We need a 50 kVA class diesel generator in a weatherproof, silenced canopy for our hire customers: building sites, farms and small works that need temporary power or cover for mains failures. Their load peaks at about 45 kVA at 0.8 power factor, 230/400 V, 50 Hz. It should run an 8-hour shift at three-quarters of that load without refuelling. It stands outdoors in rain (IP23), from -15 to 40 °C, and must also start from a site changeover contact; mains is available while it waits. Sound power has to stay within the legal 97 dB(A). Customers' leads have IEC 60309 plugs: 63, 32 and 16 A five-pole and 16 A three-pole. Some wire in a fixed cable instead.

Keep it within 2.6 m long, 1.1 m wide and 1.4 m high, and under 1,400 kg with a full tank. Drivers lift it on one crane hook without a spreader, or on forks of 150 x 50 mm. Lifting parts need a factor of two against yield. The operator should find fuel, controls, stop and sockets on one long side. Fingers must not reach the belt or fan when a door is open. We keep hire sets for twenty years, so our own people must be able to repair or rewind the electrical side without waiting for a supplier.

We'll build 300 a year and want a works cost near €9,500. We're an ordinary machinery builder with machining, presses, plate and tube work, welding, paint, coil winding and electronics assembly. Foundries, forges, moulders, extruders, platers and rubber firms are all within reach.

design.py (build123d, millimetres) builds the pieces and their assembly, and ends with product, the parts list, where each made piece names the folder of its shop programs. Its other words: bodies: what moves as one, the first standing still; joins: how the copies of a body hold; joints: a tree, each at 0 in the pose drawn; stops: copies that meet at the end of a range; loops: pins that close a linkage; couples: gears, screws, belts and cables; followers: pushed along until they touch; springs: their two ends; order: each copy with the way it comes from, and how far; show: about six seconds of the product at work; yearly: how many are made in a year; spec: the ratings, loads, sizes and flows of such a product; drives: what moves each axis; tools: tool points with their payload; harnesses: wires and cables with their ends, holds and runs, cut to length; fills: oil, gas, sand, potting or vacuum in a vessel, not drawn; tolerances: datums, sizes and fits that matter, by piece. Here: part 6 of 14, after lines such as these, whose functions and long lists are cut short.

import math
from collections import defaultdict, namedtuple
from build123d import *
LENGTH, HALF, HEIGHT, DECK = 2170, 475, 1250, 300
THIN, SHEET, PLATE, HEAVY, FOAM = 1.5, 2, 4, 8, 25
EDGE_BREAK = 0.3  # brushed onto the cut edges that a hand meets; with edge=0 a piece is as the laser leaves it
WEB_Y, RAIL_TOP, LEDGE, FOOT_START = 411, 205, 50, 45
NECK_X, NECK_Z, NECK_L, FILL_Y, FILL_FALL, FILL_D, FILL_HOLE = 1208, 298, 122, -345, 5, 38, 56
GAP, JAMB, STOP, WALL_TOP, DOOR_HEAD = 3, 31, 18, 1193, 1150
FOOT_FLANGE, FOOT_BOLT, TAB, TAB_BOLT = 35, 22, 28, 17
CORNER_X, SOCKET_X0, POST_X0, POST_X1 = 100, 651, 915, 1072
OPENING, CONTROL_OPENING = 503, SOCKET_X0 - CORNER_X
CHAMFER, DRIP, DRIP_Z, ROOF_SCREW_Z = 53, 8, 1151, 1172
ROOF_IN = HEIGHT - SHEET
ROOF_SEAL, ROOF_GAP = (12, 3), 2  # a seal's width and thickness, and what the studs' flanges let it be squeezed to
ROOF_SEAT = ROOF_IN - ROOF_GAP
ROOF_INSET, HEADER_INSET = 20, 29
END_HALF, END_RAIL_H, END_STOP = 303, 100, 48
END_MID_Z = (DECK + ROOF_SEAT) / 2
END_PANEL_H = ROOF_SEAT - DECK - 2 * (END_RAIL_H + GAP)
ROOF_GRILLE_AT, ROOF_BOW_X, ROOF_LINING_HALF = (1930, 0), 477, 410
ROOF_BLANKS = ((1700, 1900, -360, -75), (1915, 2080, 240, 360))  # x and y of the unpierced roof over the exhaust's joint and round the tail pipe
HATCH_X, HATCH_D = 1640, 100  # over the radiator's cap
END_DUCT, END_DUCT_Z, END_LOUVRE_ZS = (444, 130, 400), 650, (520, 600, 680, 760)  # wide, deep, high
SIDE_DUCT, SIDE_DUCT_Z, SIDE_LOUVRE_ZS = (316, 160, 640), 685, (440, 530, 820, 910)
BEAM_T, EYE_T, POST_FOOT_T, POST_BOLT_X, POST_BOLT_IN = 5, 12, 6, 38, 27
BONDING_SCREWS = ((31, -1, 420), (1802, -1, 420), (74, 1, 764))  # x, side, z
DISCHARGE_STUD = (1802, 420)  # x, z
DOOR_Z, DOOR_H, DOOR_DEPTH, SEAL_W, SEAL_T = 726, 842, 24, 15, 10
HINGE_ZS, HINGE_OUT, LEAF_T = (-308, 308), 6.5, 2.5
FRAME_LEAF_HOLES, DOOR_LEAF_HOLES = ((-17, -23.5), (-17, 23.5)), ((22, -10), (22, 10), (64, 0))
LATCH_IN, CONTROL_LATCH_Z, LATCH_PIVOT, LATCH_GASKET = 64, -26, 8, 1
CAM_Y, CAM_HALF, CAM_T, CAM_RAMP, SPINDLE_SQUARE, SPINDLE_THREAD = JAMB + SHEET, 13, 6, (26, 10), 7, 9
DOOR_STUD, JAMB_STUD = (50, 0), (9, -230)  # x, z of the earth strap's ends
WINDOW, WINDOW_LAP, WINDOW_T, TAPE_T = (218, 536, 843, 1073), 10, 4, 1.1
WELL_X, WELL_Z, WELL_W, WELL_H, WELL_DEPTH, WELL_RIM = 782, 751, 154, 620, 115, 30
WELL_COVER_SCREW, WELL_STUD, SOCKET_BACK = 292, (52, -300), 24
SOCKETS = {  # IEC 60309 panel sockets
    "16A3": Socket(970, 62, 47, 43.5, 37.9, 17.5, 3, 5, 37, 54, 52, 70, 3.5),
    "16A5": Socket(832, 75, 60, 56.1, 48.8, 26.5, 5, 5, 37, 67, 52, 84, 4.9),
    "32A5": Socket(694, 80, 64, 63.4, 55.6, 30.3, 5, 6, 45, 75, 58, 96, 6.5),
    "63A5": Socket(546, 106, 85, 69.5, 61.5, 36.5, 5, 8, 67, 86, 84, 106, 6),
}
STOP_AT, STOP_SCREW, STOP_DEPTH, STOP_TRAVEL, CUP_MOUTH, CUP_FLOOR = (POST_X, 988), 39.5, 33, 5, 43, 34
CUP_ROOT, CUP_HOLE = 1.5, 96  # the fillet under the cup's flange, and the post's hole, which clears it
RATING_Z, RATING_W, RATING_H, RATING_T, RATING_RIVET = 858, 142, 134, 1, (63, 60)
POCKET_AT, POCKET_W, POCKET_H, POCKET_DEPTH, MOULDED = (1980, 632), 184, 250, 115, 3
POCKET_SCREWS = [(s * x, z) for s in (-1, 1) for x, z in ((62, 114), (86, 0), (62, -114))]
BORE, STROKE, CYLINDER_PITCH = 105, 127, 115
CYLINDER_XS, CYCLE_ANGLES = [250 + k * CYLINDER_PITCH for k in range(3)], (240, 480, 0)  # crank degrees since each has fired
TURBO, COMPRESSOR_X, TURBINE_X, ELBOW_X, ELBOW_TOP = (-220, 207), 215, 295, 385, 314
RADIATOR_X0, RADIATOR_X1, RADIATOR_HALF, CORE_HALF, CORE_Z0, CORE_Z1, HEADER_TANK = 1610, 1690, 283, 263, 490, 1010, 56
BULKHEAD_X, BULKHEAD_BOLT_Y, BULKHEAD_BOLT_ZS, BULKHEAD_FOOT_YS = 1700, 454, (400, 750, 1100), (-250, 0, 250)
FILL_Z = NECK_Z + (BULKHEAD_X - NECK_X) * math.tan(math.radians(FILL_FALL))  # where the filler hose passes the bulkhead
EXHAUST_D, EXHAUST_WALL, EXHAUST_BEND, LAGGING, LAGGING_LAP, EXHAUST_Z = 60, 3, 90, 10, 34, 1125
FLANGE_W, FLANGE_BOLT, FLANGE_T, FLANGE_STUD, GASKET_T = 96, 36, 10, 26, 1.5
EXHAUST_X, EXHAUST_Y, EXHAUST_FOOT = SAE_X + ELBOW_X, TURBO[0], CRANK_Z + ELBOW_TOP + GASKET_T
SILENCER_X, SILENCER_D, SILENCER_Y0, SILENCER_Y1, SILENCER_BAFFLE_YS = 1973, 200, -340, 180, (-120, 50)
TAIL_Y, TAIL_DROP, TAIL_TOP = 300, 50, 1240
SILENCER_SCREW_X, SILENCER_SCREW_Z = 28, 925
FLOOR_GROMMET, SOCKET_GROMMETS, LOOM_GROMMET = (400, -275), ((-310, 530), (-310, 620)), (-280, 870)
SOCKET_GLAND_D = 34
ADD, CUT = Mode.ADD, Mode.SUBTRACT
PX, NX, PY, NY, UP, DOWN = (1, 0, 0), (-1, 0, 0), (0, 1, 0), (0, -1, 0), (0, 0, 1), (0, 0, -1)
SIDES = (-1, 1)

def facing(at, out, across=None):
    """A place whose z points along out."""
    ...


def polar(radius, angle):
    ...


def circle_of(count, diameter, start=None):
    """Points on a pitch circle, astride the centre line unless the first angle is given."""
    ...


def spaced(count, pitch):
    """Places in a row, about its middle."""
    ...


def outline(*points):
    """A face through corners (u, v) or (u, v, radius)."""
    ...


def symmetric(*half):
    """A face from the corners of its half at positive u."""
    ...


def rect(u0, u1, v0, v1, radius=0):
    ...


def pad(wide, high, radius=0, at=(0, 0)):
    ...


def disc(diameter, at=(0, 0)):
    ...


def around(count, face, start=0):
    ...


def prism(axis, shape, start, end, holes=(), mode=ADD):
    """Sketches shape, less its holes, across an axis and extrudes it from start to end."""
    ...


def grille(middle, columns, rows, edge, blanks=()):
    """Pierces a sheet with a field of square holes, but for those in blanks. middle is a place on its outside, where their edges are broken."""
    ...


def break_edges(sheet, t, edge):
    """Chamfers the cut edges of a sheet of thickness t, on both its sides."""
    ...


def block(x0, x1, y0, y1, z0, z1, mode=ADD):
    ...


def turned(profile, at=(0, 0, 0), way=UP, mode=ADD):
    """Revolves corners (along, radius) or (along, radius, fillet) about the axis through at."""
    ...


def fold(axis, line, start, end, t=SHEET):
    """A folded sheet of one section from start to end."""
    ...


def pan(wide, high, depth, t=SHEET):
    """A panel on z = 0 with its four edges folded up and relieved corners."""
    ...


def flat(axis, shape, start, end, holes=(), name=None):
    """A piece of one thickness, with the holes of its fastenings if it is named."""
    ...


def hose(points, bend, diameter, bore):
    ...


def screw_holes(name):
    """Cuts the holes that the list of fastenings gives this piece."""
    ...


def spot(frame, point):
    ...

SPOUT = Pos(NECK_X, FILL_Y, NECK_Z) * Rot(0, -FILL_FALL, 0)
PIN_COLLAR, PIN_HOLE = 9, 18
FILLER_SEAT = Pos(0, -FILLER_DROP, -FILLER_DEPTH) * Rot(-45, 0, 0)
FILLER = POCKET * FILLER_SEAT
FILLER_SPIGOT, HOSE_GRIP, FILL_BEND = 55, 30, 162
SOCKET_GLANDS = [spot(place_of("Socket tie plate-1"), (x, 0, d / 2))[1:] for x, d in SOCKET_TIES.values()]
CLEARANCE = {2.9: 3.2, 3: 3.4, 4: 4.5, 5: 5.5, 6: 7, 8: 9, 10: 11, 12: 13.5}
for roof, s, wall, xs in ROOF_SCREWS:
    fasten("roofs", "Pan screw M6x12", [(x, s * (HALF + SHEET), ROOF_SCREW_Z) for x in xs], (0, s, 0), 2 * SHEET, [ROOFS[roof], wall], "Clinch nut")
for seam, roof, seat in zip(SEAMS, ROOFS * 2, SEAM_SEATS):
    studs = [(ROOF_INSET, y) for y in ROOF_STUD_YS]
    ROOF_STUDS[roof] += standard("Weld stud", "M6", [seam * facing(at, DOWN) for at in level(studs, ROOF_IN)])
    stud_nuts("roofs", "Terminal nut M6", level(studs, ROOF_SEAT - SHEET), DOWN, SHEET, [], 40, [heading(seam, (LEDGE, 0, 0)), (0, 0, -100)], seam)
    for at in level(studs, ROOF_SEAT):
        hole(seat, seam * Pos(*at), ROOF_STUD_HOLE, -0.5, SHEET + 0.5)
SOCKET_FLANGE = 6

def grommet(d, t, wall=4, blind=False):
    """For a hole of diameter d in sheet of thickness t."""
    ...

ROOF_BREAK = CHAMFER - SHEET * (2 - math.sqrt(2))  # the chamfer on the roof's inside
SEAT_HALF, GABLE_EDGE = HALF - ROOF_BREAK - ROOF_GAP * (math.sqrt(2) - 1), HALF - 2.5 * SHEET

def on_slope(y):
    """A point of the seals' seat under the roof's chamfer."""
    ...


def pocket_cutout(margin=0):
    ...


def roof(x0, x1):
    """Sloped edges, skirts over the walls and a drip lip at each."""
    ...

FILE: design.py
def make_intake_roof(edge=EDGE_BREAK):
    with BuildPart() as piece:
        roof(0, POST_X0 + BEAM_T)
        break_edges(piece, SHEET, edge)
        screw_holes("Intake roof")
    return piece.part


def make_engine_roof(edge=EDGE_BREAK):
    """Cooling air and exhaust leave through its top"""
    outlet = pad(130, 90, 10, (SILENCER_X + 21, TAIL_Y))
    with BuildPart() as piece:
        roof(POST_X1 - BEAM_T, LENGTH)
        prism("Z", outlet, ROOF_IN, HEIGHT, mode=CUT)
        break_edges(piece, SHEET, edge)
        prism("Z", disc(HATCH_D, (HATCH_X, 0)), ROOF_IN, HEIGHT, mode=CUT)
        screw_holes("Engine roof")
        grille(Pos(*ROOF_GRILLE_AT, HEIGHT), 14, 27, edge, ROOF_BLANKS)
    return piece.part


SEAT_LINE = [on_slope(GABLE_EDGE), (SEAT_HALF, ROOF_SEAT)]


def make_beam_ledge():
    """Welded along the inside of the lifting beam's wall, flush with its top"""
    with BuildPart() as piece:
        fold("X", SEAT_LINE + [(-y, z) for y, z in reversed(SEAT_LINE)], BEAM_T, 2 * ROOF_INSET - BEAM_T)
        screw_holes("Beam ledge")
    return piece.part


def make_gable_ledge():
    """Carries the seal's seat on from the end rail to the eaves. Seam sealer fills the corner reliefs where the two meet"""
    half = (TAB - SHEET) / 2
    with BuildPart() as piece:
        fold("X", SEAT_LINE + [(END_HALF + SHEET, ROOF_SEAT)], -half, half)
        fillet(piece.edges().filter_by(Axis.Z).group_by(Axis.Y)[0], SHEET + 0.5)
    return piece.part


def make_roof_seal():
    """Stuck on its seat from eave to eave, outside the studs. The roof squeezes it by a third"""
    (wide, thick), side = ROOF_SEAL, [on_slope(HALF - 3), (SEAT_HALF, ROOF_SEAT, 2 * SHEET)]
    with BuildPart() as piece:
        fold("X", side + [(-p[0], *p[1:]) for p in reversed(side)], 1, 1 + wide, -thick)
    return piece.part


def hat(wide, deep, brim, t=SHEET):
    """The line of a hat section whose brims lie on v = 0."""
    return [(-wide / 2 - brim, t), (-wide / 2, t), (-wide / 2, deep), (wide / 2, deep), (wide / 2, t), (wide / 2 + brim, t)]


def make_roof_bow():
    with BuildPart() as piece:
        fold("Y", [(u, -v) for u, v in hat(44, FOAM, 18)], -ROOF_LINING_HALF, ROOF_LINING_HALF)
    return piece.part


# ---- Intake labyrinths: air rises between the louvres, meets the lining and leaves above and below
def duct(wide, deep, high):
    with BuildPart() as piece:
        fold("Y", hat(wide, deep, 18, THIN), -high / 2, high / 2, -THIN)
    return piece.part


def louvre(wide):
    with BuildPart() as piece:
        fold("X", [(-45, 4), (-30, 4), (15, 49), (30, 49)], THIN - wide / 2, wide / 2 - THIN, THIN)
    return piece.part


def duct_lining(wide, deep, high):
    return flat("Z", pad(wide - 10, high), deep - THIN - FOAM, deep - THIN)


def make_end_intake_duct():
    return duct(*END_DUCT)


def make_side_intake_duct():
    """Notched for the backing plates of the door's hinges."""
    with BuildPart() as piece:
        add(duct(*SIDE_DUCT))
        prism("Z", [pad(50, 70, 0, (SIDE_DUCT[0] / 2, DOOR_Z + z - SIDE_DUCT_Z)) for z in HINGE_ZS], 0, PLATE + THIN, mode=CUT)
    return piece.part


def make_end_louvre():
    return louvre(END_DUCT[0])


def make_side_louvre():
    return louvre(SIDE_DUCT[0])


def make_end_duct_lining():
    return duct_lining(*END_DUCT)


def make_side_duct_lining():
    return duct_lining(*SIDE_DUCT)


def make_bulkhead():
    """Keeps the radiator's hot air out of the engine room."""
    half, top, foot = HALF - 5, ROOF_IN - 2, WEB_Y - 6
    shape = symmetric((foot, DECK + 2.5 * SHEET), (half, DECK + 2.5 * SHEET), (half, top - CHAMFER), (half - CHAMFER, top))
    holes = [rect(-CORE_HALF, CORE_HALF, CORE_Z0, CORE_Z1, 5), pad(FLANGE_W + 12, FLANGE_W + 12, 18, (EXHAUST_Y, EXHAUST_Z)), disc(FILL_HOLE, (FILL_Y, FILL_Z))]
    with BuildPart() as piece:
        prism("X", shape, 0, SHEET, holes)
        fold("Y", [(0, DECK + 10), (0, DECK), (42, DECK)], -foot, foot)
        screw_holes("Bulkhead")
    return piece.part


def make_bulkhead_seal():
    """Stuck along the bulkhead's upper edge, and drawn as the roof presses it"""
    side = [(HALF - PLATE, ROOF_IN - ROOF_BREAK + PLATE), (HALF - ROOF_BREAK, ROOF_IN, 1)]
    with BuildPart() as piece:
        fold("X", side + [(-p[0], *p[1:]) for p in reversed(side)], 0, SEAL_T, SEAL_W - 3)
    return piece.part


def make_bulkhead_angle():
    half = (BULKHEAD_BOLT_ZS[2] - BULKHEAD_BOLT_ZS[0]) / 2 + 50
    with BuildPart() as piece:
        fold("Z", [(0, 32), (0, 0), (25, 0)], -half, half)
        screw_holes("Bulkhead angle")
    return piece.part


# ---- Linings: flame-retardant foam, and pinned mineral fibre round the exhaust
def make_intake_roof_lining():
    return flat("Z", rect(42, POST_X0 - ROOF_BOW_X - 2 * ROOF_INSET, -ROOF_LINING_HALF, ROOF_LINING_HALF), -FOAM, 0)


def make_engine_roof_lining():
    return flat("Z", rect(POST_X1 + 2 * ROOF_INSET, BULKHEAD_X - 3, -ROOF_LINING_HALF, ROOF_LINING_HALF), -FOAM, 0, [pad(HATCH_D + 40, HATCH_D + 20, 10, (HATCH_X + 10, 0))],
                "Engine roof lining")


def side_lining(s, earth, holes, name):
    strap_room = pad(40, 170, 10, (earth[0], earth[1] - 65))
    bearer_room = rect(SILENCER_X - 45, SILENCER_X + 45, POCKET_AT[1] + 110, SILENCER_SCREW_Z + 20, 5)
    return flat("Y", rect(BULKHEAD_X + 32, LENGTH - 5, DECK + 45, DOOR_HEAD), s * (HALF - SHEET), s * (HALF - SHEET - FOAM), [bearer_room, strap_room] + holes, name)


def make_filler_panel_lining():
    return side_lining(-1, BONDING_SCREWS[1][::2], [pocket_cutout(22)], "Filler panel lining")


def make_discharge_panel_lining():
    return side_lining(1, DISCHARGE_STUD, [], "Discharge panel lining")


def make_intake_end_lining():
    return flat("Z", rect(55 - END_HALF, END_HALF - 55, END_DUCT_Z + END_DUCT[2] / 2 - END_MID_Z + 3, END_PANEL_H / 2 - 6), SHEET, SHEET + FOAM)


def make_radiator_end_lining():
    return flat("Z", pad(2 * (END_HALF - 55), END_PANEL_H - 12), SHEET, SHEET + FOAM, name="Radiator end lining")


def make_lining_pin():
    """As welded: its tip has melted into a collar."""
    with BuildPart() as piece:
        prism("Z", disc(PIN_COLLAR), 0, 0.6)
        prism("Z", disc(2.7), 0, FOAM)
        prism("Z", disc(30), FOAM, FOAM + 0.6)
    return piece.part


# ======================================================================================================================
# Doors
# ======================================================================================================================
def window(margin, radius):
    x0, x1, z0, z1 = WINDOW
    hinge = CORNER_X + GAP / 2
    return rect(x0 - hinge - margin, x1 - hinge + margin, z0 - DOOR_Z - margin, z1 - DOOR_Z + margin, radius)


def latch_well(margin, at=(0, 0)):
    return rect(at[0] - 47 - margin, at[0] + 20 + margin, at[1] - 43 - margin, at[1] + 43 + margin, 8 + min(margin, 2))


def door(name, opening, latch_z, edge, holes=()):
    wide = opening - 2 * GAP
    with BuildPart() as piece:
        add(facing(((opening - GAP) / 2, 0, 0), PY) * pan(wide, DOOR_H, DOOR_DEPTH))
        prism("Y", [latch_well(2, (opening - GAP / 2 - LATCH_IN, latch_z)), *holes], 0, SHEET, mode=CUT)
        break_edges(piece, SHEET, edge)
        screw_holes(name)
    return piece.part


def door_lining(opening, latch_z, holes=()):
    inset = STOP + GAP
    rooms = [latch_well(18, (opening - GAP / 2 - LATCH_IN, latch_z))] + [pad(160, 44, 5, (0, z)) for z in HINGE_ZS] + [rect(0, DOOR_STUD[0] + 20, DOOR_STUD[1] - 130, DOOR_STUD[1] + 20, 5)]
    return flat("Y", pad(opening - 2 * inset, DOOR_H - 2 * STOP, 0, ((opening - GAP) / 2, 0)), SHEET, SHEET + FOAM, [*rooms, *holes])


def door_seal(opening):
    """Stuck on the stops; the door's edge presses it in by 30%."""
    wide, high, middle = opening - 2 * SHEET, DOOR_H + 2 * (GAP - SHEET), ((opening - GAP) / 2, 0)
    return flat("Y", pad(wide, high, 0, middle), JAMB - SEAL_T, JAMB, [pad(wide - 2 * SEAL_W, high - 2 * SEAL_W, 0, middle)])


def make_control_door(edge=EDGE_BREAK):
    return door("Control door", CONTROL_OPENING, CONTROL_LATCH_Z, edge, [window(0, 12)])


def make_door(edge=EDGE_BREAK):
    return door("Door", OPENING, 0, edge)


def make_control_door_lining():
    return door_lining(CONTROL_OPENING, CONTROL_LATCH_Z, [window(12, 12)])


def make_door_lining():
    return door_lining(OPENING, 0)


def make_control_door_seal():
    return door_seal(CONTROL_OPENING)


def make_door_seal():
    return door_seal(OPENING)


def make_window():
    return flat("Y", window(WINDOW_LAP, 12), SHEET, SHEET + WINDOW_T)


def make_window_tape():
    """Lets the pane grow with heat"""
    return flat("Y", window(WINDOW_LAP, 12), SHEET, SHEET + TAPE_T, [window(1, 12)])


def hinge_leaf(shape, knuckles, s):
    """A leaf on side s of the pin, rolled into knuckles (from, to)."""
    prism("Y", shape, -LEAF_T, 0)
    for z0, z1 in knuckles:
        prism("Z", [disc(12, (0, -HINGE_OUT)), rect(*sorted((s * 1, s * 10)), -LEAF_T, 0)], z0, z1)


def hinge_backing_plate(name=None):
    """Spot-welded behind the skin, and tapped for either leaf of a hinge"""
    (x, z), span, margin = DOOR_LEAF_HOLES[1], 2 * FRAME_LEAF_HOLES[1][1], 8
    return flat("Y", rect(x - margin, x + span + margin, -z - margin, z + margin, 3), SHEET, SHEET + PLATE, name=name)


def make_hinge_backing_plate():
    return hinge_backing_plate("Hinge backing plate")


def make_hinge_frame_leaf():
    with BuildPart() as piece:
        hinge_leaf(outline((-8, -35), (-8, 35), (-27, 35, 7), (-27, -35, 7)), ((-35, -21.2), (-6.8, 6.8), (21.2, 35)), -1)
        turned([(-38, 0), (-38, 5, 2), (-35, 5), (-35, 3), (35, 3), (35, 5), (38, 5, 2), (38, 0)], (0, -HINGE_OUT, 0))
        screw_holes("Hinge frame leaf")
    return piece.part


def make_hinge_door_leaf():
    with BuildPart() as piece:
        hinge_leaf(outline((8, -21), (38, -21, 40), (76, -8, 10), (76, 8, 10), (38, 21, 40), (8, 21)), ((-21, -7), (7, 21)), 1)
        prism("Z", disc(6.1, (0, -HINGE_OUT)), -21, 21, mode=CUT)
        screw_holes("Hinge door leaf")
    return piece.part


LATCH_FLOOR, LOCK_X = 19, -66


def latch_flange():
    return outline((36, -61, 10), (36, 61, 10), (-66, 61, 12), (-95, 0, 25), (-66, -61, 12))


def make_latch_gasket():
    """Squeezed by a fifth under the pan's flange; its bead shows round the rim."""
    rim = Face(latch_flange().outer_wire().offset_2d(2.5))
    with BuildPart() as piece:
        prism("Y", rim, -LATCH_GASKET, 0, [latch_well(1.5)])
        prism("Y", rim, -THIN, -LATCH_GASKET, [latch_flange()])
        screw_holes("Latch gasket")
    return piece.part


def make_latch_pan():
    with BuildPart() as piece:
        prism("Y", latch_flange(), -SHEET, -0.8 * LATCH_GASKET)
        prism("Y", latch_well(1.5), -SHEET, LATCH_FLOOR + 1.5)
        prism("Y", latch_well(0), -SHEET, LATCH_FLOOR, mode=CUT)
        prism("Y", disc(20), LATCH_FLOOR, CAM_Y - 0.1)
        prism("Y", disc(10.1), LATCH_FLOOR, CAM_Y, mode=CUT)
        screw_holes("Latch pan")
    return piece.part


def make_latch_lock_cap():
    with BuildPart() as piece:
        turned([(SHEET, 0), (SHEET, 18), (12, 16, 4), (12, 0)], (LOCK_X, 0, 0), NY)
        prism("Y", pad(12, 48, 4, (LOCK_X, 0)), -8, -SHEET)
    return piece.part


def make_latch_spindle():
    """Forked for the handle, with a square and a thread for the cam."""
    with BuildPart() as piece:
        turned([(1, 0), (1, 11, 2), (LATCH_FLOOR - 0.1, 11), (LATCH_FLOOR - 0.1, 5), (CAM_Y, 5), (CAM_Y, 0)], way=PY)
        block(-12, 12, 0, LATCH_PIVOT + 5.1, -5.1, 5.1, CUT)
        prism("Z", disc(4, (0, LATCH_PIVOT)), -6, 6)
        prism("Y", pad(SPINDLE_SQUARE, SPINDLE_SQUARE), CAM_Y, CAM_Y + CAM_T - 0.5)
        prism("Y", disc(6), CAM_Y, CAM_Y + CAM_T + SPINDLE_THREAD)
    return piece.part


def cam_square():
    return pad(SPINDLE_SQUARE + 0.2, SPINDLE_SQUARE + 0.2, 0.2)


def make_latch_cam():
    """Hooks behind the door stop. The ramp on its leading side draws the door onto the seal."""
    tip, knee, (run, rise) = LATCH_IN - 4, CAM_HALF + CAM_T, polar(*CAM_RAMP)
    with BuildPart() as piece:
        prism("Y", outline((-CAM_HALF, -CAM_HALF, 8), (tip, -CAM_HALF, 4), (tip, CAM_HALF), (-CAM_HALF, CAM_HALF, 8)), CAM_Y, CAM_Y + CAM_T, [cam_square()])
        fold("X", [(CAM_Y, 0), (CAM_Y, knee), (CAM_Y + rise, knee + run)], tip - 2 * CAM_HALF, tip, -CAM_T)
    return piece.part


def make_latch_handle():
    reach = 34
    with BuildPart() as piece:
        prism("Z", rect(-reach, 5, LATCH_PIVOT - 5, LATCH_PIVOT + 5, 5), -5, 5, [disc(4.1, (0, LATCH_PIVOT))])
        turned([(-39, 0), (-39, 7, 4), (39, 7, 4), (39, 0)], (-reach, LATCH_PIVOT, 0))
    return piece.part


# ======================================================================================================================
# Sockets, emergency stop and filler
# ======================================================================================================================
def make_socket_frame(edge=EDGE_BREAK):
    with BuildPart() as piece:
        prism("Z", pad(WELL_W + 2 * WELL_RIM + 2, WELL_H + 2 * WELL_RIM, 6), 0, SHEET, [pad(WELL_W, WELL_H)])
        break_edges(piece, SHEET, edge)
        screw_holes("Socket frame")
    return piece.part


def make_socket_well():
    half = WELL_W / 2
    with BuildPart() as piece:
        fold("Y", [(-half, 0), (-half, -WELL_DEPTH), (half, -WELL_DEPTH), (half, 0)], -WELL_H / 2, WELL_H / 2, -SHEET)
        prism("Z", [disc(row.collar - 7, (0, row.z - WELL_Z)) for row in SOCKETS.values()], -WELL_DEPTH - SHEET, -WELL_DEPTH, mode=CUT)
        screw_holes("Socket well")
    return piece.part


def make_socket_well_end():
    return flat("Y", symmetric((WELL_W / 2 + SHEET, -WELL_DEPTH - SHEET, 2 * SHEET), (WELL_W / 2 + SHEET, 0)), -SHEET / 2, SHEET / 2)


def make_socket_cover():
    """Keeps fingers from the sockets' terminals; its notch goes on over their cables, behind the gland plate"""
    deep, high, half = 84, 2 * WELL_COVER_SCREW - 28, WELL_W / 2
    low, top = (z - WELL_Z for _, z in SOCKET_GROMMETS)
    with BuildPart() as piece:
        fold("X", [(u, -v) for u, v in hat(high, deep, 26)], 2.25 * SHEET - half, half - 2.25 * SHEET)
        fold("Y", [(-half, -3), (-half, -deep), (half, -deep), (half, -3)], 2.25 * SHEET - high / 2, high / 2 - 2.25 * SHEET)
        prism("X", outline((low - 25, 0), (low - 25, 8 - deep, 12), (top + 25, 8 - deep, 12), (top + 25, 0)), -half, SHEET - half, mode=CUT)
        prism("Z", pad(20, 30, 10, (WELL_STUD[0], WELL_STUD[1] - 5)), -SHEET, 0, mode=CUT)
        screw_holes("Socket cover")
    return piece.part


def make_socket_gland_plate():
    """Shuts the notch in the cover's side, with a grommet round each bundle"""
    (_, low), (_, top), back = *SOCKET_GROMMETS, WELL_DEPTH - HALF
    return flat("X", rect(back - 25, back + 86, low - 37, top + 37, 5), 0, SHEET, [disc(SOCKET_GLAND_D, at) for at in SOCKET_GLANDS])


def make_socket_grommet():
    return grommet(SOCKET_GLAND_D, SHEET)


def lid_pin(row):
    """x and z of the lid's hinge."""
    return -row.collar / 2 - 6, row.length - 2


def socket_key(row, margin):
    """Round the key of the plug, which is 6 wide."""
    return rect(-3 - margin, 3 + margin, -row.shroud / 2 - row.key - margin, 0)


def make_socket(size):
    """IEC 60309: insert and collar round the plug's shroud, keyway and earth contact at 6 o'clock."""
    row = SOCKETS[size]
    floor, (pin_x, pin_z) = row.length - row.depth - 1, lid_pin(row)
    with BuildPart() as piece:
        prism("Z", pad(row.flange, row.flange, 6), 0, SOCKET_FLANGE)
        turned([(-SOCKET_BACK, 0), (-SOCKET_BACK, row.collar / 2 - 6), (0, row.collar / 2 - 4), (0, row.collar / 2), (row.length, row.collar / 2), (row.length, 0)])
        prism("Z", socket_key(row, 2.2), 0, row.length)
        prism("Z", [disc(row.shroud + 1.2), socket_key(row, 0.7)], floor, row.length, [disc(row.bore - 2)], CUT)
        prism("Z", [disc(row.pin + 0.3 + 2 * (k == 0), at) for k, at in enumerate(circle_of(row.poles, row.circle, -90))], floor, row.length, mode=CUT)
        for s in SIDES:
            prism("Y", rect(pin_x - 4, pin_x + 10, pin_z - 8, pin_z + 2, 2), s * 6.2, s * 10)
        prism("Y", disc(3, (pin_x, pin_z)), -7, 7)
        screw_holes(f"Socket {size}")
    return piece.part


def make_socket_lid(size):
    row = SOCKETS[size]
    r, top, (pin_x, pin_z) = row.collar / 2, row.length, lid_pin(row)
    with BuildPart() as piece:
        turned([(top, 0), (top, r), (top + 4, r), (top + 4, r - 7), (top + 13, r - 7), (top + 13, r - 5), (top + 16, r - 5, 2), (top + 17, 0)])
        prism("Z", socket_key(row, 2.2), top, top + 4)
        prism("Y", [disc(8, (pin_x, pin_z)), rect(pin_x - 2, 3 - r, top, top + 3.5)], -6, 6, [disc(3.1, (pin_x, pin_z))])
    return piece.part


def make_socket_ring(size):
    """The lid's bayonet ring."""
    row = SOCKETS[size]
    r, top = row.collar / 2, row.length
    with BuildPart() as piece:
        turned([(top + 4, r - 7), (top + 4, row.ring / 2), (top + 13, row.ring / 2, 3), (top + 13, r - 7)])
    return piece.part


def stop_cup_body():
    corner, crown, floor = 49, 60, -STOP_DEPTH - MOULDED
    with BuildPart() as body:
        prism("Z", outline(*[point for k in range(4) for point in ((*polar(crown, 90 * k), 150), (*polar(corner * math.sqrt(2), 90 * k + 45), 12))]), 0, MOULDED)
        turned([(MOULDED, 0), (MOULDED, CUP_HOLE / 2), (0, CUP_HOLE / 2), (0, CUP_MOUTH + MOULDED, CUP_ROOT), (floor, CUP_FLOOR + MOULDED, 6), (floor, 0)])
    return body.part


def make_stop_button_cup():
    with BuildPart() as piece:
        add(stop_cup_body())
        turned([(MOULDED, 0), (MOULDED, CUP_MOUTH + 1), (-STOP_DEPTH, CUP_FLOOR + 0.5, 3), (-STOP_DEPTH, 0)], mode=CUT)
        fillet(piece.faces().sort_by(Axis.Z)[-1].inner_wires()[0].edges(), CUP_ROOT + MOULDED)
        prism("Z", disc(22.5), -STOP_DEPTH - MOULDED, -STOP_DEPTH, mode=CUT)  # 22 mm hole, IEC 60947-5-1
        screw_holes("Stop button cup")
    return piece.part


def make_emergency_stop_body():
    with BuildPart() as piece:
        turned([(-16, 0), (-16, 11), (0, 11), (0, 30), (1.5, 30), (1.5, 15), (14, 15), (14, 6.05), (6, 6.05), (6, 8.1), (3 - STOP_TRAVEL, 8.1), (3 - STOP_TRAVEL, 0)])
    return piece.part


def make_emergency_stop_button():
    low = 14.5 + STOP_TRAVEL
    with BuildPart() as piece:
        turned([(3, 0), (3, 8), (6, 8), (6, 6), (low, 6), (low, 20), (low + 11, 20, 4), (low + 14, 0)])
    return piece.part


def make_stop_contact_block():
    with BuildPart() as piece:
        prism("Z", disc(32), -20, -MOULDED)
        prism("Z", pad(30, 42, 3), -48, -20)
        prism("Z", disc(22), -18, -MOULDED, mode=CUT)
    return piece.part


def make_rating_plate():
    return flat("Z", pad(RATING_W, RATING_H, 4), 0, RATING_T, name="Rating plate")


def pocket_room(wall):
    """The pocket's hollow, grown by wall: drafted sides, and a floor at 45 degrees for the filler."""
    wide, high, draft = POCKET_W - 36 + 2 * wall, POCKET_H - 48 + 2 * wall, 12
    with BuildPart() as room:
        for z, less in ((MOULDED, 0), (-POCKET_DEPTH - wall, draft)):
            with BuildSketch(Plane.XY.offset(z)):
                RectangleRounded(wide - less, high - less, 10 + wall)
        loft(ruled=True)
        split(bisect_by=Plane(FILLER_SEAT).offset(-wall), keep=Keep.TOP)
        fillet([edge for face in room.faces() if face.normal_at().Z < -0.5 for edge in face.edges()], 2 + wall)
    return room.part


def filler_pocket_body():
    half, high = POCKET_W / 2, POCKET_H / 2
    with BuildPart() as body:
        prism("Z", symmetric((half - 4, -high, 12), (half + 4, 0, 400), (half - 4, high, 12)), 0, MOULDED)
        add(pocket_room(MOULDED))
    return body.part


def filler_pocket_moulding():
    with BuildPart() as piece:
        add(filler_pocket_body())
        add(pocket_room(0), mode=CUT)
        with BuildSketch(Plane.XY) as mouth:  # the neck's opening lies in the line of draw
            with Locations(spot(FILLER_SEAT, (0, 0, -MOULDED / 2))[:2]):
                Ellipse(FILL_D / 2 + 1, 16)
        extrude(mouth.sketch, amount=-POCKET_DEPTH, mode=CUT)
        prism("Z", [disc(CLEARANCE[5], at) for at in POCKET_SCREWS], 0, MOULDED, mode=CUT)
    return piece.part


def make_filler_pocket():
    with BuildPart() as piece:
        add(filler_pocket_moulding())
        screw_holes("Filler pocket")
    return piece.part


def make_filler_neck():
    r = FILL_D / 2
    with BuildPart() as piece:
        turned([(-FILLER_SPIGOT, r - 1.5), (-FILLER_SPIGOT, r), (0, r), (0, 45), (SHEET, 45), (SHEET, 24), (22, 24), (22, r - 1.5)])
        screw_holes("Filler neck")
    return piece.part


def make_fuel_cap():
    with BuildPart() as piece:
        turned([(10, 24), (10, 33), (30, 33, 5), (32, 0), (22, 0), (22, 24)])
        prism("Z", pad(58, 16, 7), 29, 40)
        prism("Z", around(12, disc(8, (35, 0))), 10, 32, mode=CUT)
    return piece.part


def make_filler_hose():
    points = [spot(FILLER, (0, 0, HOSE_GRIP - FILLER_SPIGOT)), spot(FILLER, (0, 0, -220)), *[spot(SPOUT, (x, 0, 0)) for x in (POCKET_AT[0] - 190 - NECK_X, NECK_L - HOSE_GRIP)]]
    return hose(points, FILL_BEND, FILL_D + 8, FILL_D)


# ======================================================================================================================
# Engine: one bought unit
# ======================================================================================================================
FAN_JOURNAL_D, CHARGING_JOURNAL_D, CAM_JOURNAL_D, ROCKER_SHAFT_D, TAPPET_D, INJECTOR_D, RUNNING = 30, 17, 48, 18, 16, 14, 0.1
MAIN_XS, MAIN_W, WEB_T = [CYLINDER_XS[1] + x for x in spaced(4, CYLINDER_PITCH)], 28, 21.5
BORE_FOOT, JACKET, IMPELLER_X, PUMP_EYE_D, FAN_BOSS_X, OIL_PUMP = 135, (205, 330), 560, 60, 647, (609, 625, 96)

OIL_GALLERY, FILTER_GALLERY, OIL_PORT, OIL_SUCTION, THERMOSTAT_X, FUEL_INLET_Z = (-100, 160), (124, 113), 7, (-36, -28), 595, 362
WATER_HOLES = [(x + s * 18, -66) for x in CYLINDER_XS for s in SIDES]
TURBINE_FLANGE_Z, MANIFOLD, INLET_Z, CHARGE_INLET = TURBO[1] + 98, (-145, 400), 410, (250, 145)
